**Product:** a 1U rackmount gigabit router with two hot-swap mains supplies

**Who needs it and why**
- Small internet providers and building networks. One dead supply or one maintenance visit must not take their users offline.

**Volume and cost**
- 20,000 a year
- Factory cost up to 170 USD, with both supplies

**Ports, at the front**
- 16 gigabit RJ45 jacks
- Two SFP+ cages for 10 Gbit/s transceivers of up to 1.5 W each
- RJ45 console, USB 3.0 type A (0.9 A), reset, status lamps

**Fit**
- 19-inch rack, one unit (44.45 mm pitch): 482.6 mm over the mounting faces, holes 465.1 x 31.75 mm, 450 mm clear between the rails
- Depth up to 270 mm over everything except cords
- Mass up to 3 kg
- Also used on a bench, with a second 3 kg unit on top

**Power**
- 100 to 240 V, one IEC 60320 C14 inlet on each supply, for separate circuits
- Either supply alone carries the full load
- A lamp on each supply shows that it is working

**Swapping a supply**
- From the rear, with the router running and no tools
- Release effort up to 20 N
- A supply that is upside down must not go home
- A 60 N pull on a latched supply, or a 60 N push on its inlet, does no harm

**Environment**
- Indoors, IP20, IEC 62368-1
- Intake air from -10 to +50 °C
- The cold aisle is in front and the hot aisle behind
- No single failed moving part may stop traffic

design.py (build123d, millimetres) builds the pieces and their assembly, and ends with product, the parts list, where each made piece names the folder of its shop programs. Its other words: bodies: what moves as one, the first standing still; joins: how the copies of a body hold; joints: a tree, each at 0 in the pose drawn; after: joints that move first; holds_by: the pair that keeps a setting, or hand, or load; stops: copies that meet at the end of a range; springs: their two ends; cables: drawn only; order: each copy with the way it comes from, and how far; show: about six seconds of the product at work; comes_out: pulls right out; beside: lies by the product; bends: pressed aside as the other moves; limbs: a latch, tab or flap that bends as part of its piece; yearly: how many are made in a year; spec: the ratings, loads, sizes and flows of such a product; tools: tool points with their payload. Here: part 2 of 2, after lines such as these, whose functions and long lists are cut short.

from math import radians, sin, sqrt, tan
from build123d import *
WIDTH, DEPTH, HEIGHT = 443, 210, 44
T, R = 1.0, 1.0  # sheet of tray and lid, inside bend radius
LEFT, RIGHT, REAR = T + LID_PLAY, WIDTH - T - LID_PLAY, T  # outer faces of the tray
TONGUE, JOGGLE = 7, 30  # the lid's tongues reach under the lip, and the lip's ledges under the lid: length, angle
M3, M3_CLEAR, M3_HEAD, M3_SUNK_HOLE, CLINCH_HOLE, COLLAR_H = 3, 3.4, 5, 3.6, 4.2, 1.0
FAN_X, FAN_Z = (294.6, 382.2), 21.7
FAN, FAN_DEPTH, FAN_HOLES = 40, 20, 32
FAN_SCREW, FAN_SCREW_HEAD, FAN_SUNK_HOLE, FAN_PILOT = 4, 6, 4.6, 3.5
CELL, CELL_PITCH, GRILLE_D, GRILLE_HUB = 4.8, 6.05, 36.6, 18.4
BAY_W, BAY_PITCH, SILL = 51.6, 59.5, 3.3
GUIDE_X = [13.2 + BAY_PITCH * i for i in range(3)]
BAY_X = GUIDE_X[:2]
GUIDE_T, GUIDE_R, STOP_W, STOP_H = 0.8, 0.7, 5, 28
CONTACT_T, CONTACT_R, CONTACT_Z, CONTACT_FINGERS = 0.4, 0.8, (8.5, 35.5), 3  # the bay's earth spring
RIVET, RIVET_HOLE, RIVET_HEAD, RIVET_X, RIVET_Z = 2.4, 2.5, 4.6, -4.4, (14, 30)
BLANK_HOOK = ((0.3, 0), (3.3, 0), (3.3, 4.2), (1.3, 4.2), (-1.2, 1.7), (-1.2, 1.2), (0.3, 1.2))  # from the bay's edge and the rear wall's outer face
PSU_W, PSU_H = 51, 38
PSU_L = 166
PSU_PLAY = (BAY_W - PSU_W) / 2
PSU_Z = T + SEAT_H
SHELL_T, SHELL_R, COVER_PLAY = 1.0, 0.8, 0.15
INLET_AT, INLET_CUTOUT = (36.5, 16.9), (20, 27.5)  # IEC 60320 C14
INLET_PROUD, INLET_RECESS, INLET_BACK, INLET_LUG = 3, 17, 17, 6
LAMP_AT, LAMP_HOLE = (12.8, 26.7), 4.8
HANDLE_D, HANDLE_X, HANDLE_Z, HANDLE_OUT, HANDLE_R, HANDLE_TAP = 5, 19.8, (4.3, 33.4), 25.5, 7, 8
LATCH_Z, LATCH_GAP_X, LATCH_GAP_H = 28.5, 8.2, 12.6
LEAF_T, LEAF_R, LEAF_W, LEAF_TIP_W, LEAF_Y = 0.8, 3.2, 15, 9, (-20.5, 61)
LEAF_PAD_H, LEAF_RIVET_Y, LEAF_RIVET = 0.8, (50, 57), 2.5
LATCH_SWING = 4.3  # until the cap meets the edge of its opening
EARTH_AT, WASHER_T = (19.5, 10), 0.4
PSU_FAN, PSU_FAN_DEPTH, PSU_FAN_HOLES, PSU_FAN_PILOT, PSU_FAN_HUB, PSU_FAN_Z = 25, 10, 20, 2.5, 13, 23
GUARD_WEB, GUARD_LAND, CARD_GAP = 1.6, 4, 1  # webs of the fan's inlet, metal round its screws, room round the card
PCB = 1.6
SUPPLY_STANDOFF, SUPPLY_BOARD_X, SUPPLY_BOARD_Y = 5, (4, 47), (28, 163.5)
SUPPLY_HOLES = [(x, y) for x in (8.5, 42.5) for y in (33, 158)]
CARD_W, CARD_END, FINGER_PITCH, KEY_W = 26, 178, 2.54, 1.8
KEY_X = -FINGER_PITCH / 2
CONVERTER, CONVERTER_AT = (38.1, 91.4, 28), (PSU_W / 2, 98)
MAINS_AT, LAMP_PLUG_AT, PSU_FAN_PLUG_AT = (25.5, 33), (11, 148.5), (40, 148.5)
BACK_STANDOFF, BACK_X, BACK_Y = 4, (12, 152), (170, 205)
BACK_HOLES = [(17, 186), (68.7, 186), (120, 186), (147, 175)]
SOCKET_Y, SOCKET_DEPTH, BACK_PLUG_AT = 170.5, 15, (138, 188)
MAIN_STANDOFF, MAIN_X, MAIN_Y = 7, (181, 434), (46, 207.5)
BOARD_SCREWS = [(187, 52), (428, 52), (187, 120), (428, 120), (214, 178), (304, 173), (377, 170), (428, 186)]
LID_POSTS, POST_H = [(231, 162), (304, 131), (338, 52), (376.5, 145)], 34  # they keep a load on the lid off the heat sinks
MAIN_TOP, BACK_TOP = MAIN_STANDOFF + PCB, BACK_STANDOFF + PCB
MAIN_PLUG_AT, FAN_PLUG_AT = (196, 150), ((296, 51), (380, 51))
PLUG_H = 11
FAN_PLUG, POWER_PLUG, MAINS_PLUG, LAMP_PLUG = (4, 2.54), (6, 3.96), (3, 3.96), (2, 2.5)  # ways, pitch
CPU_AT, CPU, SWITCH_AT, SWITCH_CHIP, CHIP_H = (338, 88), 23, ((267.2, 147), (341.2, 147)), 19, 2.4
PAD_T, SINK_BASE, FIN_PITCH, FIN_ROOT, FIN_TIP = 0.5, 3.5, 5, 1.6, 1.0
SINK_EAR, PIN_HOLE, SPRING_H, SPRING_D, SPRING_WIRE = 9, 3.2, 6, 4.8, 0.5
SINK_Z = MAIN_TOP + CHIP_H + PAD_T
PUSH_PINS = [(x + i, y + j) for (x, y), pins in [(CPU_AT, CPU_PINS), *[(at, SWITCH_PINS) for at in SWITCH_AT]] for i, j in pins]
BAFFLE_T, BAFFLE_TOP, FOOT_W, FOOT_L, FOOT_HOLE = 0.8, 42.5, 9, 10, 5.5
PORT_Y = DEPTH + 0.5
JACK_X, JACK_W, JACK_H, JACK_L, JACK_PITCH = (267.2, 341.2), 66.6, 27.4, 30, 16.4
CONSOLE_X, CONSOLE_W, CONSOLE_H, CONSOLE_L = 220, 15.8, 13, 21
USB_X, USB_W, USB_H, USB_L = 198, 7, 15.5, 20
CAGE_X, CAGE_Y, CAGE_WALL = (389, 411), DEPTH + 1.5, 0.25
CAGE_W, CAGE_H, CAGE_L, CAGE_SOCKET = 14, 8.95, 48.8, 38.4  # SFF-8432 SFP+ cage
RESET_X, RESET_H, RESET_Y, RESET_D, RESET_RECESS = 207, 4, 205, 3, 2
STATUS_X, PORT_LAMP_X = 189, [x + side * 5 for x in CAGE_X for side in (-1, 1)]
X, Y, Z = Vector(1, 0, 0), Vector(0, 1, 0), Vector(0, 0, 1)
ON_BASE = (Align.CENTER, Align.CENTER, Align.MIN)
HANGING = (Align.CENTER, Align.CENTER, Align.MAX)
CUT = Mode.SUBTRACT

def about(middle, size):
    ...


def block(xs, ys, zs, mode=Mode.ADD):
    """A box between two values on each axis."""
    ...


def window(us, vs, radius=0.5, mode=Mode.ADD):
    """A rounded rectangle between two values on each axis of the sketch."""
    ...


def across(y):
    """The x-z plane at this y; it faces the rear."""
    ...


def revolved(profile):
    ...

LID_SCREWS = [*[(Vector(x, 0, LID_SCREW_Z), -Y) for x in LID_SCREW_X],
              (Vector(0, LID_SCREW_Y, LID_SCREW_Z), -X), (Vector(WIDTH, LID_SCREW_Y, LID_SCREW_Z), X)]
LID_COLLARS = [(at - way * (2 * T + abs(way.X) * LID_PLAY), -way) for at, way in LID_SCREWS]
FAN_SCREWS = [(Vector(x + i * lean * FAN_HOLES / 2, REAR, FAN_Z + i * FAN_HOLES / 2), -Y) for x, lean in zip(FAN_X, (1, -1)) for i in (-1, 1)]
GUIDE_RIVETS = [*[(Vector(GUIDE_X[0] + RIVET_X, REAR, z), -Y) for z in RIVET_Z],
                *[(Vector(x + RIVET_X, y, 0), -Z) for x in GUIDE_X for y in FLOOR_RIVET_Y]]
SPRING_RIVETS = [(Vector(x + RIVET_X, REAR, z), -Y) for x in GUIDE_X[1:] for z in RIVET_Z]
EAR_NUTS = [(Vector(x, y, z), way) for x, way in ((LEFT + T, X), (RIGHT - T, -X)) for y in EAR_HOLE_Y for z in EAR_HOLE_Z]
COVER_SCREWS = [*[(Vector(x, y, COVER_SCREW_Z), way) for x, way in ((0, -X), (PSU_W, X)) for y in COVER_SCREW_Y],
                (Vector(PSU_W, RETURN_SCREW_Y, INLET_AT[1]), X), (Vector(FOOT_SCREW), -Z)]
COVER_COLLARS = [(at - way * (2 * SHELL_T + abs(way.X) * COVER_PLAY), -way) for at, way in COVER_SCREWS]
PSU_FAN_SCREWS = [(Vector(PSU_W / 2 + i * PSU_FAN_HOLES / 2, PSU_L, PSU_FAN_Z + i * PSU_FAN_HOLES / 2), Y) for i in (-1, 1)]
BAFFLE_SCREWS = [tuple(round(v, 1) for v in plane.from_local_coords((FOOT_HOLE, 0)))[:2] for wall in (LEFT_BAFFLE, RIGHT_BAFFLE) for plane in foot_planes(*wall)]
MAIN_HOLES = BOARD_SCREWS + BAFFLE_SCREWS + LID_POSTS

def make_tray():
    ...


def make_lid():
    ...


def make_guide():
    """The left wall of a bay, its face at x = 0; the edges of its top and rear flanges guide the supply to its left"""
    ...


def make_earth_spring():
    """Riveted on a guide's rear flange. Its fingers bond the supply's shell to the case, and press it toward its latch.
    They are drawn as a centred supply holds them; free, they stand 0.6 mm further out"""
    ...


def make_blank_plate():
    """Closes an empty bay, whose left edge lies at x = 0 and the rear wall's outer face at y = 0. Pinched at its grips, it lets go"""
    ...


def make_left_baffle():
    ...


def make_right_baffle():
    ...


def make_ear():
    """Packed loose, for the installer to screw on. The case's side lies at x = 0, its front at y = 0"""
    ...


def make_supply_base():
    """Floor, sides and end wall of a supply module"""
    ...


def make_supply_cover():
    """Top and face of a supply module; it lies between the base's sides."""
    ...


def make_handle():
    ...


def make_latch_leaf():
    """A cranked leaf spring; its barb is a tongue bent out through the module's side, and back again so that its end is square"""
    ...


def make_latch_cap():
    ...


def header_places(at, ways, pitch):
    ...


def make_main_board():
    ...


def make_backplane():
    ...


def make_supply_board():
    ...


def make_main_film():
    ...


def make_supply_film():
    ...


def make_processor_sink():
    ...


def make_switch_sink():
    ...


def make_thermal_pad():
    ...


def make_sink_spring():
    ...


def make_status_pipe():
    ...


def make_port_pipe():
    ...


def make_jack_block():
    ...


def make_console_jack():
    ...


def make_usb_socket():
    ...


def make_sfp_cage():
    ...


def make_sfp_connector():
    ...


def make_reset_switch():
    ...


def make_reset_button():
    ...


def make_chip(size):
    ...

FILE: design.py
def make_edge_socket():
    """Right-angle card socket with a funnel and a key rib, its mouth toward -y"""
    slot = Plane((0, 0, PSU_Z + SUPPLY_STANDOFF + PCB / 2 - BACK_TOP), x_dir=X, z_dir=Y)
    with BuildPart() as socket:
        block(about(0, CARD_W + 6), (0, SOCKET_DEPTH), (0, 8))
        with BuildSketch(slot):
            Rectangle(CARD_W + 0.4, PCB + 0.3)
        extrude(amount=10, mode=CUT)
        with BuildSketch(slot):
            Rectangle(CARD_W + 3.4, PCB + 3.3)
        extrude(amount=1.5, taper=45, mode=CUT)
        block(about(KEY_X, KEY_W - 0.4), (2.5, 10), (0, 8))
    return socket.part

def make_plug(ways, pitch):
    """A header with its crimp plug, ways along x"""
    with BuildPart() as plug:
        Box(ways * pitch + 1, pitch + 3, PLUG_H / 2, align=ON_BASE)
        Box(ways * pitch, pitch + 1.5, PLUG_H, align=ON_BASE)
    return plug.part


def make_converter():
    with BuildPart() as converter:
        Box(*CONVERTER, align=ON_BASE)
        fillet(converter.edges().filter_by(Axis.Z), 1.5)
    return converter.part


def make_fan_frame(size, depth, hub, holes, pilot):
    """Axis along z, the outlet with its struts at z = 0."""
    with BuildPart() as frame:
        with BuildSketch():
            RectangleRounded(size, size, 0.075 * size)
            Circle(size / 2 - 1, mode=CUT)
            with GridLocations(holes, holes, 2, 2):
                Circle(pilot / 2, mode=CUT)
        extrude(amount=depth)
        chamfer(frame.faces().sort_by(Axis.Z)[0].outer_wire().edges(), 0.5)
        with BuildSketch():
            Circle(hub / 2)
            for angle in (45, 135):
                Rectangle(size - 1.5, 1.5, rotation=angle)
        extrude(amount=2.5)
        Cylinder(3, depth - 4, align=ON_BASE)
    return frame.part


def make_fan_rotor(size, depth, hub):
    with BuildPart() as rotor:
        with Locations((0, 0, depth / 2 + 1)):
            with PolarLocations((size + hub) / 4 - 1.5, 7):
                Box((size - hub) / 2, 1, depth - 5, rotation=(35, 0, 0))
        Cylinder(size / 2 - 1.7, 2 * depth, mode=Mode.INTERSECT)
        with Locations((0, 0, 3)):
            Cylinder(hub / 2, depth - 4, align=ON_BASE)
            Cylinder(3.05, depth - 6.9, align=ON_BASE, mode=CUT)
    return rotor.part


def make_inlet():
    """IEC 60320 C14 on its side, the earth pin toward -x."""
    with BuildPart() as inlet:
        with BuildSketch(across(0)):
            RectangleRounded(24, 31, 2)
        extrude(amount=INLET_PROUD)
        chamfer(inlet.faces().sort_by(Axis.Y)[0].edges(), 0.5)
        with BuildSketch(across(0)):
            RectangleRounded(INLET_CUTOUT[0] - 0.2, INLET_CUTOUT[1] - 0.2, 1)
        extrude(amount=-INLET_BACK)
        with Locations((0, SHELL_T + 1, 0)):  # snap barbs
            with GridLocations(INLET_CUTOUT[0] - 0.2, 0, 2, 1):
                Box(1.0, 2, 8)
        with BuildSketch(across(-INLET_PROUD)) as recess:
            Rectangle(16.3, 24.25)
            chamfer(recess.vertices().group_by(Axis.X)[0], 4)
            fillet(recess.vertices().group_by(Axis.X)[-1], 1.5)
        extrude(amount=-INLET_RECESS, mode=CUT)
        for x, z in INLET_PINS:
            block(about(x, 4), (0, INLET_BACK), about(z, 2), CUT)
    return inlet.part


INLET_PINS = [(2, -7), (2, 7), (-2, 0)]  # live, neutral, earth, as IEC 60320 places them


def make_inlet_pin(length):
    with BuildPart() as pin:
        block(about(0, 4), (INLET_RECESS - INLET_PROUD - length, INLET_BACK), about(0, 2))
        chamfer(pin.faces().sort_by(Axis.Y)[0].edges(), 0.5)
        block(about(0, 4), (INLET_BACK, INLET_BACK + INLET_LUG), about(0, 0.8))  # solder lug with its eye
        with Locations((0, INLET_BACK + INLET_LUG - 2, 0)):
            Hole(0.9)
    return pin.part


def make_lamp_holder():
    """Its slit fingers, which catch the face and the LED's flange, are drawn as a ring"""
    return revolved([(1.5, -0.6), (2.9, -0.6), (2.9, 0), (LAMP_HOLE / 2, 0), (LAMP_HOLE / 2, SHELL_T), (LAMP_HOLE / 2 + 0.3, SHELL_T), (LAMP_HOLE / 2, 3), (LAMP_HOLE / 2, 5.6),
                     (1.9, 5.6), (1.6, 5), (1.95, 5), (1.95, 4), (1.5, 4)])


def make_led():
    with BuildPart() as led:
        Cylinder(1.9, 1, align=ON_BASE)
        Cylinder(1.5, 5.16, align=ON_BASE)
        fillet(led.edges().sort_by(Axis.Z)[-1], 1.45)
        for x in about(0, 2.54):
            block(about(x, 0.5), about(0, 0.5), (-4, 0))
    return led.part


def cross_recess(top, width, depth):
    with Locations((0, 0, top)):
        for angle in (0, 90):
            Box(width, 0.7, 2 * depth, rotation=(0, 0, angle), mode=CUT)


def make_flat_screw(d, head, length):
    with BuildPart() as screw:
        add(revolved([(0, 0), (head / 2, 0), (d / 2, (d - head) / 2), (d / 2, 0.3 - length), (d / 2 - 0.3, -length), (0, -length)]))
        cross_recess(0, d - 0.4, 1.2)
    return screw.part


def make_pan_screw(length):
    with BuildPart() as screw:
        add(revolved([(0, 2.4), (1.6, 2.4), (2.8, 1.1), (2.8, 0), (M3 / 2, 0), (M3 / 2, 0.35 - length), (1.15, -length), (0, -length)]))
        cross_recess(2.4, 3, 1.5)
    return screw.part

def make_blind_rivet(grip):
    sunk = (RIVET_HEAD - RIVET) / 2 / tan(radians(60))
    return revolved([(0.65, 0), (RIVET_HEAD / 2, 0), (RIVET / 2, -sunk), (RIVET / 2, -grip), (1.9, -grip), (1.9, -grip - 1), (RIVET / 2, -grip - 2), (0.65, -grip - 2)])


def make_leaf_rivet():
    grip = SHELL_T + LEAF_T
    return revolved([(0, 0.7), (2.2, 0.7), (2.2, 0), (LEAF_RIVET / 2, 0), (LEAF_RIVET / 2, -grip), (2, -grip), (1.8, -grip - 0.7), (0, -grip - 0.7)])


def make_push_pin():
    """Its split barb is drawn solid"""
    grip = SINK_Z + SINK_BASE + SPRING_H - MAIN_STANDOFF
    return revolved([(0, 1.5), (3, 1.5), (3, 0), (1.5, 0), (1.5, -grip), (2.1, -grip), (0.8, -grip - 3), (0, -grip - 3)])


def make_standoff(length):
    return revolved([(M3 / 2, 0), (CLINCH_HOLE / 2, 0), (CLINCH_HOLE / 2, length), (M3 / 2, length)])


def make_clinch_nut():
    return revolved([(M3 / 2, -0.9), (CLINCH_HOLE / 2, -0.9), (CLINCH_HOLE / 2, 0), (3.15, 0), (3.15, 1.5), (M3 / 2, 1.5)])


def make_earth_stud():
    return revolved([(0, 0), (M3 / 2, 0), (M3 / 2, 7.65), (1.15, 8), (0, 8)])


def make_earth_lug():
    with BuildPart() as lug:
        with BuildSketch():
            Circle(3.2)
            window(about(0, 3.4), (0, 10))
            Circle(M3 / 2 + 0.1, mode=CUT)
        extrude(amount=1)
        block(about(0, 3.4), (5, 10), (0, 3.4))
    return lug.part


def make_nut():
    with BuildPart() as nut:
        with BuildSketch():
            RegularPolygon(5.5 / 2, 6, major_radius=False)
            Circle(M3 / 2, mode=CUT)
        extrude(amount=2.4)
    return nut.part


def make_toothed_washer():
    with BuildPart() as washer:  # DIN 6798 A, its teeth drawn pressed flat
        with BuildSketch():
            Circle(3)
            Circle(1.6, mode=CUT)
            with PolarLocations(3, 9):
                Rectangle(1.4, 0.5, mode=CUT)
        extrude(amount=WASHER_T)
    return washer.part


def make_lid_post():
    with BuildPart() as post:
        with BuildSketch():
            RegularPolygon(5.5 / 2, 6, major_radius=False)
        extrude(amount=POST_H)
        Cylinder(M3 / 2, 6, align=HANGING)
        with Locations((0, 0, POST_H)):
            Hole(M3 / 2, 8)
    return post.part


def make_rubber_foot():
    return revolved([(0, 0), (5, 0), (4.2, -3), (0, -3)])


def facing(at, way):
    return Plane(at, z_dir=way).location


SUPPLIES = [Pos(x + PSU_PLAY, REAR, PSU_Z) for x in BAY_X]
FANS = [Location((x, REAR + T, FAN_Z), (-90, 0, 0)) for x in FAN_X]
PSU_FAN_PLACE = Location((PSU_W / 2, PSU_L - SHELL_T - PSU_FAN_DEPTH, PSU_FAN_Z), (-90, 0, 0))
SUPPLY_TOP = SUPPLY_STANDOFF + PCB

if __name__ == "__main__":
    guide, ear, leaf, cap = make_guide(), make_ear(), make_latch_leaf(), make_latch_cap()
    case_screw, fan_screw, pan_screw = make_flat_screw(M3, M3_HEAD, 5), make_flat_screw(FAN_SCREW, FAN_SCREW_HEAD, 10), make_pan_screw(6)
    washer, pad, spring, push_pin = make_toothed_washer(), make_thermal_pad(), make_sink_spring(), make_push_pin()

    def copies(piece, places):
        return [place * piece for place in places]

    def in_supplies(piece, *places):
        return [supply * place * piece for supply in SUPPLIES for place in places or [Pos()]]

    assembly = Compound(children=[
        Pos() * make_tray(),  # Tray-1
        Pos() * make_lid(),  # Lid-1
        *copies(guide, [Pos(x, 0, 0) for x in GUIDE_X]),  # Bay guide
        *copies(make_earth_spring(), [Pos(x, 0, 0) for x in GUIDE_X[1:]]),  # Earth spring
        *copies(make_blind_rivet(T + GUIDE_T), [facing(*p) for p in GUIDE_RIVETS]),  # Guide rivet
        *copies(make_blind_rivet(T + GUIDE_T + CONTACT_T), [facing(*p) for p in SPRING_RIVETS]),  # Spring rivet
        *copies(case_screw, [facing(*p) for p in LID_SCREWS]),  # Lid screw
        *copies(make_clinch_nut(), [facing(*p) for p in EAR_NUTS]),  # Ear nut
        *copies(ear, [Location((x, DEPTH + 60, 0), (0, -90, 0)) for x in (110, 170)]),  # Rack ear
        *copies(pan_screw, [facing((210 + 10 * i, DEPTH + 40, 2.4), -Z) for i in range(len(EAR_NUTS))]),  # Ear screw
        *copies(washer, [Pos(210 + 10 * i, DEPTH + 50, 0) for i in range(len(EAR_NUTS))]),  # Ear washer
        *copies(make_rubber_foot(), [Pos(300 + 14 * i, DEPTH + 40, 3) for i in range(4)]),  # Rubber foot
        Location((372, DEPTH + 16, BLANK_HOOK[2][1]), (-90, 0, 0)) * make_blank_plate(),  # Blank plate-1
        *copies(make_fan_frame(FAN, FAN_DEPTH, GRILLE_HUB, FAN_HOLES, FAN_PILOT), FANS),  # Fan frame
        *copies(make_fan_rotor(FAN, FAN_DEPTH, GRILLE_HUB), FANS),  # Fan rotor
        *copies(fan_screw, [facing(*p) for p in FAN_SCREWS]),  # Fan screw
        Pos(0, 0, T) * make_main_film(),  # Main film-1
        *copies(make_standoff(MAIN_STANDOFF), [Pos(*p) for p in MAIN_HOLES]),  # Main standoff
        *copies(make_standoff(BACK_STANDOFF), [Pos(*p) for p in BACK_HOLES]),  # Backplane standoff
        Pos(0, 0, MAIN_STANDOFF) * make_main_board(),  # Main board-1
        Pos(0, 0, BACK_STANDOFF) * make_backplane(),  # Backplane-1
        *copies(pan_screw, [Pos(*p, MAIN_TOP) for p in BOARD_SCREWS]),  # Board screw
        *copies(make_lid_post(), [Pos(*p, MAIN_TOP) for p in LID_POSTS]),  # Lid post
        Pos() * make_left_baffle(),  # Left baffle-1
        Pos() * make_right_baffle(),  # Right baffle-1
        *copies(pan_screw, [Pos(*p, MAIN_TOP + BAFFLE_T) for p in BAFFLE_SCREWS]),  # Baffle screw
        *copies(make_pan_screw(5), [Pos(*p, BACK_TOP) for p in BACK_HOLES]),  # Backplane screw
        Pos(*CPU_AT, MAIN_TOP) * make_chip(CPU),  # Processor-1
        *copies(make_chip(SWITCH_CHIP), [Pos(*p, MAIN_TOP) for p in SWITCH_AT]),  # Switch chip
        *copies(pad, [Pos(*p, MAIN_TOP + CHIP_H) for p in (CPU_AT, *SWITCH_AT)]),  # Thermal pad
        Pos(*CPU_AT, SINK_Z) * make_processor_sink(),  # Processor sink-1
        *copies(make_switch_sink(), [Pos(*p, SINK_Z) for p in SWITCH_AT]),  # Switch sink
        *copies(spring, [Pos(*p, SINK_Z + SINK_BASE) for p in PUSH_PINS]),  # Sink spring
        *copies(push_pin, [Pos(*p, SINK_Z + SINK_BASE + SPRING_H) for p in PUSH_PINS]),  # Push pin
        *copies(make_jack_block(), [Pos(x, PORT_Y, MAIN_TOP) for x in JACK_X]),  # Jack block
        Pos(CONSOLE_X, PORT_Y, MAIN_TOP) * make_console_jack(),  # Console jack-1
        Pos(USB_X, PORT_Y, MAIN_TOP) * make_usb_socket(),  # USB socket-1
        *copies(make_sfp_cage(), [Pos(x, CAGE_Y, MAIN_TOP) for x in CAGE_X]),  # SFP cage
        *copies(make_sfp_connector(), [Pos(x, CAGE_Y - CAGE_SOCKET, MAIN_TOP) for x in CAGE_X]),  # SFP connector
        Pos(RESET_X, RESET_Y, MAIN_TOP) * make_reset_switch(),  # Reset switch-1
        Pos(RESET_X, RESET_Y, MAIN_TOP) * make_reset_button(),  # Reset button-1
        Pos(STATUS_X, DEPTH, MAIN_TOP) * make_status_pipe(),  # Status light pipe-1
        *copies(make_port_pipe(), [Pos(x, DEPTH, MAIN_TOP) for x in PORT_LAMP_X]),  # Port light pipe
        *copies(make_plug(*FAN_PLUG), [Pos(*p, MAIN_TOP) for p in FAN_PLUG_AT]),  # Fan connector
        *copies(make_plug(*POWER_PLUG), [Pos(*MAIN_PLUG_AT, MAIN_TOP), Pos(*BACK_PLUG_AT, BACK_TOP)]),  # Power connector
        *copies(make_edge_socket(), [Pos(x + BAY_W / 2, SOCKET_Y, BACK_TOP) for x in BAY_X]),  # Edge socket
        *in_supplies(make_supply_base()),  # Supply base
        *in_supplies(make_supply_cover()),  # Supply cover
        *in_supplies(case_screw, *[facing(*p) for p in COVER_SCREWS]),  # Cover screw
        *in_supplies(make_handle(), Pos(HANDLE_X, 0, 0)),  # Handle
        *in_supplies(pan_screw, *[facing((HANDLE_X, SHELL_T, z), Y) for z in HANDLE_Z]),  # Handle screw
        *in_supplies(leaf, Pos(0, 0, LATCH_Z)),  # Latch leaf
        *in_supplies(cap, Pos(0, 0, LATCH_Z)),  # Latch cap
        *in_supplies(make_leaf_rivet(), *[facing((LEAF_PAD_H, y, LATCH_Z), -X) for y in LEAF_RIVET_Y]),  # Latch rivet
        *in_supplies(make_inlet(), Pos(INLET_AT[0], 0, INLET_AT[1])),  # Mains inlet
        *in_supplies(make_inlet_pin(12), *[Pos(INLET_AT[0] + x, 0, INLET_AT[1] + z) for x, z in INLET_PINS[:2]]),  # Mains pin
        *in_supplies(make_inlet_pin(15), Pos(INLET_AT[0] + INLET_PINS[2][0], 0, INLET_AT[1])),  # Earth pin
        *in_supplies(make_lamp_holder(), facing((LAMP_AT[0], 0, LAMP_AT[1]), Y)),  # Lamp holder
        *in_supplies(make_led(), Location((LAMP_AT[0], 5, LAMP_AT[1]), (90, 0, 0))),  # Supply LED
        *in_supplies(make_earth_stud(), Pos(*EARTH_AT)),  # Earth stud
        *in_supplies(make_earth_lug(), Pos(*EARTH_AT, SHELL_T)),  # Earth lug
        *in_supplies(washer, Pos(*EARTH_AT, SHELL_T + 1)),  # Earth washer
        *in_supplies(make_nut(), Pos(*EARTH_AT, SHELL_T + 1 + WASHER_T)),  # Earth nut
        *in_supplies(make_supply_film(), Pos(0, 0, SHELL_T)),  # Supply film
        *in_supplies(make_standoff(SUPPLY_STANDOFF), *[Pos(*p) for p in SUPPLY_HOLES]),  # Supply standoff
        *in_supplies(make_supply_board(), Pos(0, 0, SUPPLY_STANDOFF)),  # Supply board
        *in_supplies(pan_screw, *[Pos(*p, SUPPLY_TOP) for p in SUPPLY_HOLES]),  # Supply screw
        *in_supplies(make_converter(), Pos(*CONVERTER_AT, SUPPLY_TOP)),  # Converter
        *in_supplies(make_plug(*MAINS_PLUG), Pos(*MAINS_AT, SUPPLY_TOP)),  # Mains connector
        *in_supplies(make_plug(*LAMP_PLUG), Pos(*LAMP_PLUG_AT, SUPPLY_TOP)),  # Lamp connector
        *in_supplies(make_plug(*LAMP_PLUG), Pos(*PSU_FAN_PLUG_AT, SUPPLY_TOP)),  # Supply fan connector
        *in_supplies(make_fan_frame(PSU_FAN, PSU_FAN_DEPTH, PSU_FAN_HUB, PSU_FAN_HOLES, PSU_FAN_PILOT), PSU_FAN_PLACE),  # Supply fan frame
        *in_supplies(make_fan_rotor(PSU_FAN, PSU_FAN_DEPTH, PSU_FAN_HUB), PSU_FAN_PLACE),  # Supply fan rotor
        *in_supplies(make_flat_screw(M3, M3_HEAD, 8), *[facing(*p) for p in PSU_FAN_SCREWS]),  # Supply fan screw
    ])


def named(piece, count, first=1):
    return [f"{piece}-{i}" for i in range(first, first + count)]


def made(folder, material, finish, **more):
    return {"folder": folder, "material": material, "finish": finish, **more}


def bought(name, finish, material, grams, **more):
    return {"bought": name, "finish": finish, "material": material, "grams": grams, **more}


def thread(d, pitch, start, end):
    return [{"male": True, "d": d, "pitch": pitch, "from": [0, 0, -start], "to": [0, 0, -end]}]


def tapped(places, length):
    return [{"male": False, "d": M3, "pitch": 0.5, "from": at + way * COLLAR_H, "to": at + way * (COLLAR_H - length)} for at, way in places]


def of_supply(n, piece, count=1):
    return named(piece, count, count * (n - 1) + 1)


def in_bay(n, *point):
    return (SUPPLIES[n - 1] * Pos(*point)).position


def terminal(at, top, way, ways, pitch):
    """Where a wire leaves its crimp plug."""
    return Vector(*header_places(at, ways, pitch)[way], top + PLUG_H)


def wire(body, d, colour, *through):
    return {"d": d, "finish": colour + " plastic", "through": [[body, at, way] for at, way in through]}


def supply_wires(n):
    """Each lead to the cover has a loop of slack, so that it reaches while the cover stands slid back.
    The mains wires are hooked through the inlet's lugs and soldered; their heat-shrink sleeves are left out"""
    body = f"supply {n}"
    live, neutral, earth = [in_bay(n, INLET_AT[0] + x, INLET_BACK + INLET_LUG, INLET_AT[1] + z) for x, z in INLET_PINS]

    def plug(at, way, kind):
        return in_bay(n, *terminal(at, SUPPLY_TOP, way, *kind)), -Z

    return [
        wire(body, 2, "brown", (live, Y), (in_bay(n, 43, 33, 22), Z), (in_bay(n, 32, 36, 34), -X), plug(MAINS_AT, 0, MAINS_PLUG)),
        wire(body, 2, "blue", (neutral, Y), (in_bay(n, 31, 31, 31), -X), (in_bay(n, 18, 25, 33), -Y), (in_bay(n, 24, 19, 31), X), plug(MAINS_AT, 2, MAINS_PLUG)),
        wire(body, 2, "green", (earth, Y), (in_bay(n, 28, 29, 21), -X), (in_bay(n, 22, 10, 19), -Z), (in_bay(n, 26, 23, 11), Y - Z),
             (in_bay(n, EARTH_AT[0], EARTH_AT[1] + 10, SHELL_T + 1.7), -Y)),
        # the lamp's wires have reinforced 300 V insulation, and lie low along the left wall, clear of the mains parts and the cover
        *[wire(body, 1.4, colour, (in_bay(n, LAMP_AT[0] + 2.5 * i - 1.25, 9, LAMP_AT[1]), Y), (in_bay(n, 13 + 2 * i, 24, 18), -Z), (in_bay(n, 9 + 2 * i, 10, 16), Z),
               (in_bay(n, 8 + 2 * i, 17, 21 + i), Y), *[(in_bay(n, 4, y, 15 + 2 * i), Y) for y in (40, 90, 135)],
               (in_bay(n, 5, 145.5, 20 + 2 * i), Y + Z), plug(LAMP_PLUG_AT, i, LAMP_PLUG)) for i, colour in enumerate(("black", "red"))],
        *[wire(body, 1, colour, (in_bay(n, 35.5, PSU_L - SHELL_T - PSU_FAN_DEPTH, 29 + 1.2 * i), -Y), plug(PSU_FAN_PLUG_AT, i, LAMP_PLUG))
          for i, colour in enumerate(("red", "black"))],
    ]


def supply_steps(n):
    def put(piece, count, way, travel=20):
        return {"put": of_supply(n, piece, count), "from": way, "travel": travel}

    screws = of_supply(n, "Cover screw", len(COVER_SCREWS))
    return [
        {"group": f"supply board {n}", "steps": [{"put": [f"Supply board-{n}"]}, put("Converter", 1, Z), put("Mains connector", 1, Z),
                                                 put("Lamp connector", 1, Z), put("Supply fan connector", 1, Z)]},
        {"group": f"latch {n}", "steps": [{"put": [f"Latch leaf-{n}"]}, put("Latch cap", 1, -Y, 30)]},
        {"group": f"cover {n}", "steps": [
            {"put": [f"Supply cover-{n}"]}, put("Handle", 1, -Y), put("Handle screw", 2, Y),
            {"put": [f"Mains inlet-{n}", *of_supply(n, "Mains pin", 2), f"Earth pin-{n}"], "from": -Y, "travel": 30},
            put("Lamp holder", 1, -Y), put("Supply LED", 1, Y)]},
        {"group": f"supply {n}", "steps": [
            {"put": [f"Supply base-{n}"]}, put("Supply standoff", 4, -Z), put("Earth stud", 1, -Z), put("Supply film", 1, Z, 45),
            {"put": [f"@latch {n}"], "path": [[8, 0, 0], [0, 0, 30]]}, put("Latch rivet", 2, -X),
            put("Earth lug", 1, Z, 45), put("Earth washer", 1, Z, 45), put("Earth nut", 1, Z, 45),
            {"put": [f"@supply board {n}"], "path": [[0, 0, CARD_GAP / 2], [0, -14, 0], [0, 0, 45]]}, put("Supply screw", 4, Z, 45),
            down(f"Supply fan frame-{n}", f"Supply fan rotor-{n}"), put("Supply fan screw", 2, Y),
            {"put": [f"@cover {n}"], "path": [[0, -36, 0], [0, 0, 45]]},
            {"put": screws[:2], "from": -X, "travel": 10}, {"put": screws[2:5], "from": X, "travel": 10}, {"put": screws[5:], "from": -Z, "travel": 10}]},
        {"put": [f"@supply {n}"], "from": -Y, "travel": CARD_END + 5},
    ]


def down(*names):
    return {"put": list(names), "from": Z, "travel": 50}


IN_SUPPLY = {"Supply base": 1, "Supply cover": 1, "Cover screw": len(COVER_SCREWS), "Handle": 1, "Handle screw": 2, "Latch leaf": 1, "Latch cap": 1, "Latch rivet": 2,
             "Mains inlet": 1, "Mains pin": 2, "Earth pin": 1, "Lamp holder": 1, "Supply LED": 1, "Earth stud": 1, "Earth lug": 1, "Earth nut": 1, "Supply film": 1,
             "Supply standoff": 4, "Supply board": 1, "Supply screw": 4, "Converter": 1, "Mains connector": 1, "Lamp connector": 1,
             "Earth washer": 1, "Supply fan connector": 1, "Supply fan frame": 1, "Supply fan screw": 2}
ON_MAIN_BOARD = ["Processor-1", *named("Switch chip", 2), *named("SFP connector", 2), *named("Jack block", 2), "Console jack-1", "USB socket-1",
                 *named("Fan connector", 2), "Power connector-1"]
SINKS = ["Processor sink-1", *named("Switch sink", 2)]
PIPES = ["Status light pipe-1", *named("Port light pipe", 4)]

LOOSE_SET = named("Rack ear", 2) + named("Ear screw", 8) + named("Ear washer", 8) + named("Rubber foot", 4) + ["Blank plate-1"]  # packed with the router, for the installer
ALUMINIUM, GALVANISED, WHITE = "aluminium 5052-H32", "galvanised steel DX51D", "#f2f2f2 paint"
FAN_NAME, PSU_FAN_NAME = "fan 40 x 20 12 V 2.8 W 14.8 CFM 320 Pa, 4 wires", "fan 25 x 10 12 V 0.6 W 3.5 CFM 57 Pa"
INLET_NAME = "IEC 60320 C14 snap-in inlet 250 V 10 A with solder lugs"
RESET_NAME, FLAT_SCREW = "right-angle tactile switch 12 V 50 mA", "countersunk cross-recess screw M3x5, head 5"

product = {
    "name": "1U rackmount gigabit router with two hot-swap supplies",
    "yearly": 20000,
    "pieces": {
        "Tray": made("tray", ALUMINIUM, WHITE, threads=tapped(LID_COLLARS, T + COLLAR_H)),
        "Lid": made("lid", ALUMINIUM, WHITE),
        "Bay guide": made("bay_guide", GALVANISED, "zinc steel"),
        "Earth spring": made("earth_spring", "phosphor bronze", "tin", flexible=True),
        "Left baffle": made("left_baffle", "PC V0", "black plastic"),
        "Right baffle": made("right_baffle", "PC V0", "black plastic"),
        "Rack ear": made("rack_ear", "steel DC01", WHITE),
        "Blank plate": made("blank_plate", "PC-ABS V0", "#f2f2f2 plastic"),
        "Main board": made("main_board", "FR4", "green plastic"),
        "Backplane": made("backplane", "FR4", "green plastic"),
        "Main film": made("main_film", "PC V0", "clear"),
        "Processor sink": made("processor_sink", "aluminium 6063-T6", "black anodised aluminium"),
        "Switch sink": made("switch_sink", "aluminium 6063-T6", "black anodised aluminium"),
        "Thermal pad": made("thermal_pad", "silicone", "grey rubber"),  # ceramic-filled, 3 W/mK, tacky on the sink's side
        "Sink spring": made("sink_spring", "stainless steel 304", "stainless steel"),
        "Status light pipe": made("status_pipe", "PC", "clear", set=True),
        "Port light pipe": made("port_pipe", "PC", "clear", set=True),
        "Supply base": made("supply_base", GALVANISED, "zinc steel"),
        "Supply cover": made("supply_cover", GALVANISED, "zinc steel", threads=tapped(COVER_COLLARS, SHELL_T + COLLAR_H)),
        "Handle": made("handle", "mild steel S235", "nickel",
                       threads=[{"male": False, "d": M3, "pitch": 0.5, "from": [0, 0, z], "to": [0, -HANDLE_TAP, z]} for z in HANDLE_Z]),
        "Latch leaf": made("latch_leaf", "stainless spring steel 301", "stainless steel", flexible=True),
        "Latch cap": made("latch_cap", "PC-ABS V0", "#3a4078 plastic"),
        "Supply board": made("supply_board", "FR4", "green plastic"),
        "Supply film": made("supply_film", "PC V0", "clear"),
        "Processor": bought("network processor, 4 cores 1.7 GHz, BGA 23 x 23, 12 W", "nickel", "FR4", 5),
        "Switch chip": bought("8-port gigabit switch chip, BGA 19 x 19, 4 W", "black plastic", "FR4", 3),
        "Jack block": bought("2 x 4 shielded RJ45 jack block with magnetics, lamps and panel tabs", "nickel", "PBT-GF30 V0", 60, inside="black plastic"),
        "Console jack": bought("shielded RJ45 jack with panel tabs", "nickel", "PBT-GF30 V0", 5, inside="black plastic"),
        "USB socket": bought("upright USB 3.0 type A socket 5 V 0.9 A with panel tabs", "nickel", "PBT-GF30 V0", 3, inside="black plastic"),
        "SFP cage": bought("SFP+ cage with earthing fingers", "nickel", "nickel silver", 4),
        "SFP connector": bought("SFP+ connector, 20 contacts", "black plastic", "PBT-GF30 V0", 1),
        "Reset switch": bought(RESET_NAME, "black plastic", "PBT-GF30 V0", 0.6),
        "Reset button": bought(RESET_NAME, "black plastic", "PBT-GF30 V0", 0.1),
        "Edge socket": bought("right-angle card edge socket 2 x 9, 2.54 pitch, 3 A a contact", "black plastic", "PBT-GF30 V0", 5),
        "Fan connector": bought("4-way fan header with plug, 2.54 pitch", "white plastic", "PA6 V0", 1),
        "Power connector": bought("6-way header with plug, 3.96 pitch, 7 A a contact", "white plastic", "PA6 V0", 3),
        "Mains connector": bought("2-pole header with plug, 7.92 pitch, 250 V 7 A", "white plastic", "PA6 V0", 1.5),
        **{name: bought("2-way header with plug, 2.5 pitch", "white plastic", "PA6 V0", 0.5) for name in ("Lamp connector", "Supply fan connector")},
        "Converter": bought("potted AC-DC converter module, 100-240 V in, 12 V 5 A out with remote on-off, 6 W loss", "black plastic", "PBT-GF30 V0", 190),
        "Fan frame": bought(FAN_NAME, "black plastic", "PBT-GF30 V0", 20),
        "Fan rotor": bought(FAN_NAME, "black plastic", "PBT-GF30 V0", 10),
        "Supply fan frame": bought(PSU_FAN_NAME, "black plastic", "PBT-GF30 V0", 5),
        "Supply fan rotor": bought(PSU_FAN_NAME, "black plastic", "PBT-GF30 V0", 2),
        "Mains inlet": bought(INLET_NAME, "black plastic", "PA6-GF30 V0", 6),
        "Mains pin": bought(INLET_NAME, "nickel", "brass C260", 1.2),
        "Earth pin": bought(INLET_NAME, "nickel", "brass C260", 1.4),
        "Lamp holder": bought("snap-in holder for a 3 mm LED", "black plastic", "PA6 V0", 0.1),
        "Supply LED": {"bought": "LED 3", "finish": "green plastic"},
        "Push pin": bought("heat sink push pin 3 x 14", "black plastic", "PA6", 0.2, flexible=True),
        "Earth lug": bought("toothed ring terminal M3", "tin", "copper", 0.7),
        "Earth stud": {"bought": "STUD M3x8"},
        "Earth nut": {"bought": "ISO4032 M3"},
        **{name: bought("toothed lock washer DIN 6798 A 3.2", "zinc steel", "spring steel", 0.05) for name in ("Earth washer", "Ear washer")},
        "Lid post": bought(f"hexagon spacer M3 x {POST_H}, male-female", "nickel", "brass C360", 7, threads=thread(M3, 0.5, 0, 6)),
        "Rubber foot": {"bought": "FOOT 10x3"},
        "Ear nut": {"bought": "CLINCH M3"},
        "Main standoff": {"bought": f"STANDOFF M3x{MAIN_STANDOFF}"},
        "Backplane standoff": {"bought": f"STANDOFF M3x{BACK_STANDOFF}"},
        "Supply standoff": {"bought": f"STANDOFF M3x{SUPPLY_STANDOFF}"},
        **{name: {"bought": "ISO7045 M3x6"} for name in ("Board screw", "Baffle screw", "Supply screw", "Handle screw", "Ear screw")},  # the handle's have a locking patch
        "Backplane screw": {"bought": "ISO7045 M3x5"},
        **{name: bought(FLAT_SCREW, "zinc steel", "bolt steel 23MnB4", 0.3, threads=thread(M3, 0.5, 1, 5)) for name in ("Lid screw", "Cover screw")},
        "Fan screw": bought("countersunk thread-forming fan screw 4x10, head 6", "zinc steel", "bolt steel 23MnB4", 0.7, threads=thread(FAN_SCREW, -1.3, 1.1, 10)),
        "Supply fan screw": bought("countersunk thread-forming fan screw 3x8, head 5", "zinc steel", "bolt steel 23MnB4", 0.4, threads=thread(M3, -1, 1, 8)),
        **{name: bought("countersunk blind rivet 2.4x5, white head", WHITE, ALUMINIUM, 0.1, set=True) for name in ("Guide rivet", "Spring rivet")},
        "Latch rivet": bought("flat-head rivet 2.5x3", "zinc steel", "cold-heading steel C10C", 0.2, set=True),
    },
    "bodies": {
        "case": ["Tray-1"],
        **{f"supply {n}": [copy for piece, count in IN_SUPPLY.items() for copy in of_supply(n, piece, count)] for n in (1, 2)},
        **{f"rotor {n}": [f"Fan rotor-{n}"] for n in (1, 2)},
        **{f"supply rotor {n}": [f"Supply fan rotor-{n}"] for n in (1, 2)},
        "button": ["Reset button-1"],
    },
    "joins": [
        *[[copy, "Tray-1", "press"] for copy in named("Ear nut", 8) + named("Main standoff", len(MAIN_HOLES)) + named("Backplane standoff", 4)],
        *[[copy, "Main board-1", "solder"] for copy in ON_MAIN_BOARD + named("SFP cage", 2) + ["Reset switch-1"]],
        *[[copy, "Backplane-1", "solder"] for copy in named("Edge socket", 2) + ["Power connector-2"]],
        *[[copy, "Main board-1", "stake"] for copy in PIPES],
        *[[copy, "Main board-1", "snap"] for copy in named("Push pin", 8)],
        *[[pad, sink, "glue"] for pad, sink in zip(named("Thermal pad", 3), SINKS)],
        ["Main film-1", "Tray-1", "glue"],
        *[[copy, f"{host}-{n}", how] for n in (1, 2) for piece, host, how in (
            ("Supply standoff", "Supply base", "press"), ("Earth stud", "Supply base", "press"), ("Supply film", "Supply base", "glue"),
            ("Latch cap", "Latch leaf", "overmould"), ("Mains inlet", "Supply cover", "snap"), ("Lamp holder", "Supply cover", "snap"),
            ("Supply LED", "Lamp holder", "snap"), ("Converter", "Supply board", "solder"), ("Mains connector", "Supply board", "solder"),
            ("Lamp connector", "Supply board", "solder"), ("Supply fan connector", "Supply board", "solder")) for copy in of_supply(n, piece, IN_SUPPLY[piece])],
    ],
    "joints": [
        *[{"name": f"pull {n}", "type": "slide", "on": "case", "moves": f"supply {n}", "at": in_bay(n, PSU_W / 2, 0, PSU_H / 2), "axis": -Y,
           "range": [0, CARD_END + 5], "comes_out": True, "after": {f"latch {n}": LATCH_SWING}, "holds_by": [f"Latch leaf-{n}", f"Bay guide-{n}"]} for n in (1, 2)],
        *[{"name": f"fan {n}", "type": "hinge", "on": "case", "moves": f"rotor {n}", "at": [x, REAR + T, FAN_Z], "axis": -Y} for n, x in enumerate(FAN_X, 1)],
        *[{"name": f"supply fan {n}", "type": "hinge", "on": f"supply {n}", "moves": f"supply rotor {n}", "at": in_bay(n, *PSU_FAN_PLACE.position), "axis": -Y} for n in (1, 2)],
        {"name": "reset", "type": "slide", "on": "case", "moves": "button", "at": [RESET_X, DEPTH, MAIN_TOP + RESET_H], "axis": -Y, "range": [0, 0.3]},
    ],
    "limbs": [{"name": f"latch {n}", "of": f"Latch leaf-{n}", "box": [[-3, LEAF_Y[0] - 1, -LEAF_W], [6, LEAF_RIVET_Y[0] - 3, LEAF_W]],
               "at": in_bay(n, SHELL_T + LEAF_PAD_H + LEAF_T / 2, LEAF_RIVET_Y[0] - 3, LATCH_Z), "axis": Z, "range": [0, LATCH_SWING], "with": [f"Latch cap-{n}"]} for n in (1, 2)],
    "stops": [{"joint": f"pull {n}", "at": 0, "between": [f"Supply base-{n}", f"Bay guide-{n}"]} for n in (1, 2)],
    "bends": [[f"Earth spring-{n}", f"Supply base-{n}"] for n in (1, 2)],
    "springs": [{"copy": f"Sink spring-{i}", "from": ["case", [x, y, SINK_Z + SINK_BASE]], "to": ["case", [x, y, SINK_Z + SINK_BASE + SPRING_H]]}
                for i, (x, y) in enumerate(PUSH_PINS, 1)],
    "cables": [
        *[wire("case", 1.5, colour, (terminal(BACK_PLUG_AT, BACK_TOP, i, *POWER_PLUG), Z), (Vector(161 + 2.5 * i, 169, 30), X - Y), (terminal(MAIN_PLUG_AT, MAIN_TOP, i, *POWER_PLUG), -Z))
          for i, colour in enumerate(("yellow", "yellow", "black", "black", "white", "grey"))],
        *[wire("case", 1, colour, (Vector(x + side * 17.5, REAR + T + FAN_DEPTH, 30 + 1.2 * i), Y), (terminal(plug, MAIN_TOP, i, *FAN_PLUG), -Z))
          for x, plug, side in zip(FAN_X, FAN_PLUG_AT, (1, -1)) for i, colour in enumerate(("black", "red", "yellow", "blue"))],
        *supply_wires(1), *supply_wires(2),
    ],
    "order": [
        {"put": ["Tray-1"]},
        {"put": named("Ear nut", 4), "from": X, "travel": 10}, {"put": named("Ear nut", 4, 5), "from": -X, "travel": 10},
        {"put": named("Main standoff", len(MAIN_HOLES)) + named("Backplane standoff", 4), "from": -Z, "travel": 10},
        {"group": "backplane", "steps": [{"put": ["Backplane-1"]}, down(*named("Edge socket", 2), "Power connector-2")]},
        {"put": ["@backplane"], "path": [[0, 0, 1], [0, -21, 0], [0, 0, 45]]},
        down(*named("Backplane screw", 4)),
        down(*named("Bay guide", 3)),
        {"put": named("Earth spring", 2), "path": [[-6, 0, 0], [0, 0, 45]]},
        {"put": named("Guide rivet", 2) + named("Spring rivet", 4), "from": -Y, "travel": 10}, {"put": named("Guide rivet", 6, 3), "from": -Z, "travel": 10},
        {"put": ["Main film-1"], "path": [[0, 0, 8], [0, -24, 0], [0, 0, 45]]},
        {"group": "main board", "steps": [
            {"put": ["Main board-1"]}, down(*ON_MAIN_BOARD), down(*named("SFP cage", 2)), down("Reset switch-1", "Reset button-1"), down(*PIPES),
            down(*named("Thermal pad", 3)), down(*SINKS), down(*named("Sink spring", 8)), down(*named("Push pin", 8))]},
        {"put": ["@main board"], "path": [[0, -27, 0], [0, 0, 45]]},
        down(*named("Board screw", len(BOARD_SCREWS)), *named("Lid post", len(LID_POSTS))),
        down("Left baffle-1", "Right baffle-1"), down(*named("Baffle screw", len(BAFFLE_SCREWS))),
        *[down(f"Fan frame-{n}", f"Fan rotor-{n}") for n in (1, 2)],
        {"put": named("Fan screw", 4), "from": -Y, "travel": 15},
        {"put": ["Lid-1"], "path": [[0, -TONGUE - 2, 0], [0, 0, 20]]},
        {"put": named("Lid screw", 5), "from": -Y, "travel": 10}, {"put": ["Lid screw-6"], "from": -X, "travel": 10}, {"put": ["Lid screw-7"], "from": X, "travel": 10},
        *supply_steps(1), *supply_steps(2),
        down(*LOOSE_SET),
    ],
    "beside": LOOSE_SET,
    "show": [
        {"light": True, "seconds": 0.5},
        {"move": {"fan 1": 1080, "fan 2": 1080}, "seconds": 1.5, "steady": True},
        {"move": {"latch 2": LATCH_SWING, "fan 1": 1440, "fan 2": 1440}, "seconds": 0.5},
        {"move": {"pull 2": 130, "fan 1": 2520, "fan 2": 2520}, "seconds": 1.5},
        {"move": {"pull 2": 0, "fan 1": 3600, "fan 2": 3600}, "seconds": 1.5},
        {"move": {"latch 2": 0, "fan 1": 3960, "fan 2": 3960}, "seconds": 0.5},
    ],
    "spec": {
        "size": [WIDTH, None, HEIGHT], "grams": 2500, "volts": 230, "watts": 48, "ip": 20,
        "mates": [["Mains inlet-1", "C14"], ["Jack block-1", "RJ45 jack"], ["Console jack-1", "RJ45 jack"], ["SFP cage-1", "SFP cage"], ["Fan frame-1", "fan 40"]],
        "swap": {"pull": -Y, "grip": "Handle-1", "release": "latch 1", "tools": False},
        "loads": [{"on": "Handle-1", "newtons": 60, "way": -Y}, {"on": "Mains inlet-1", "newtons": 60, "way": Y}],
        "air": {"in": Y, "watts": 48, "rise": 15},
    },
}
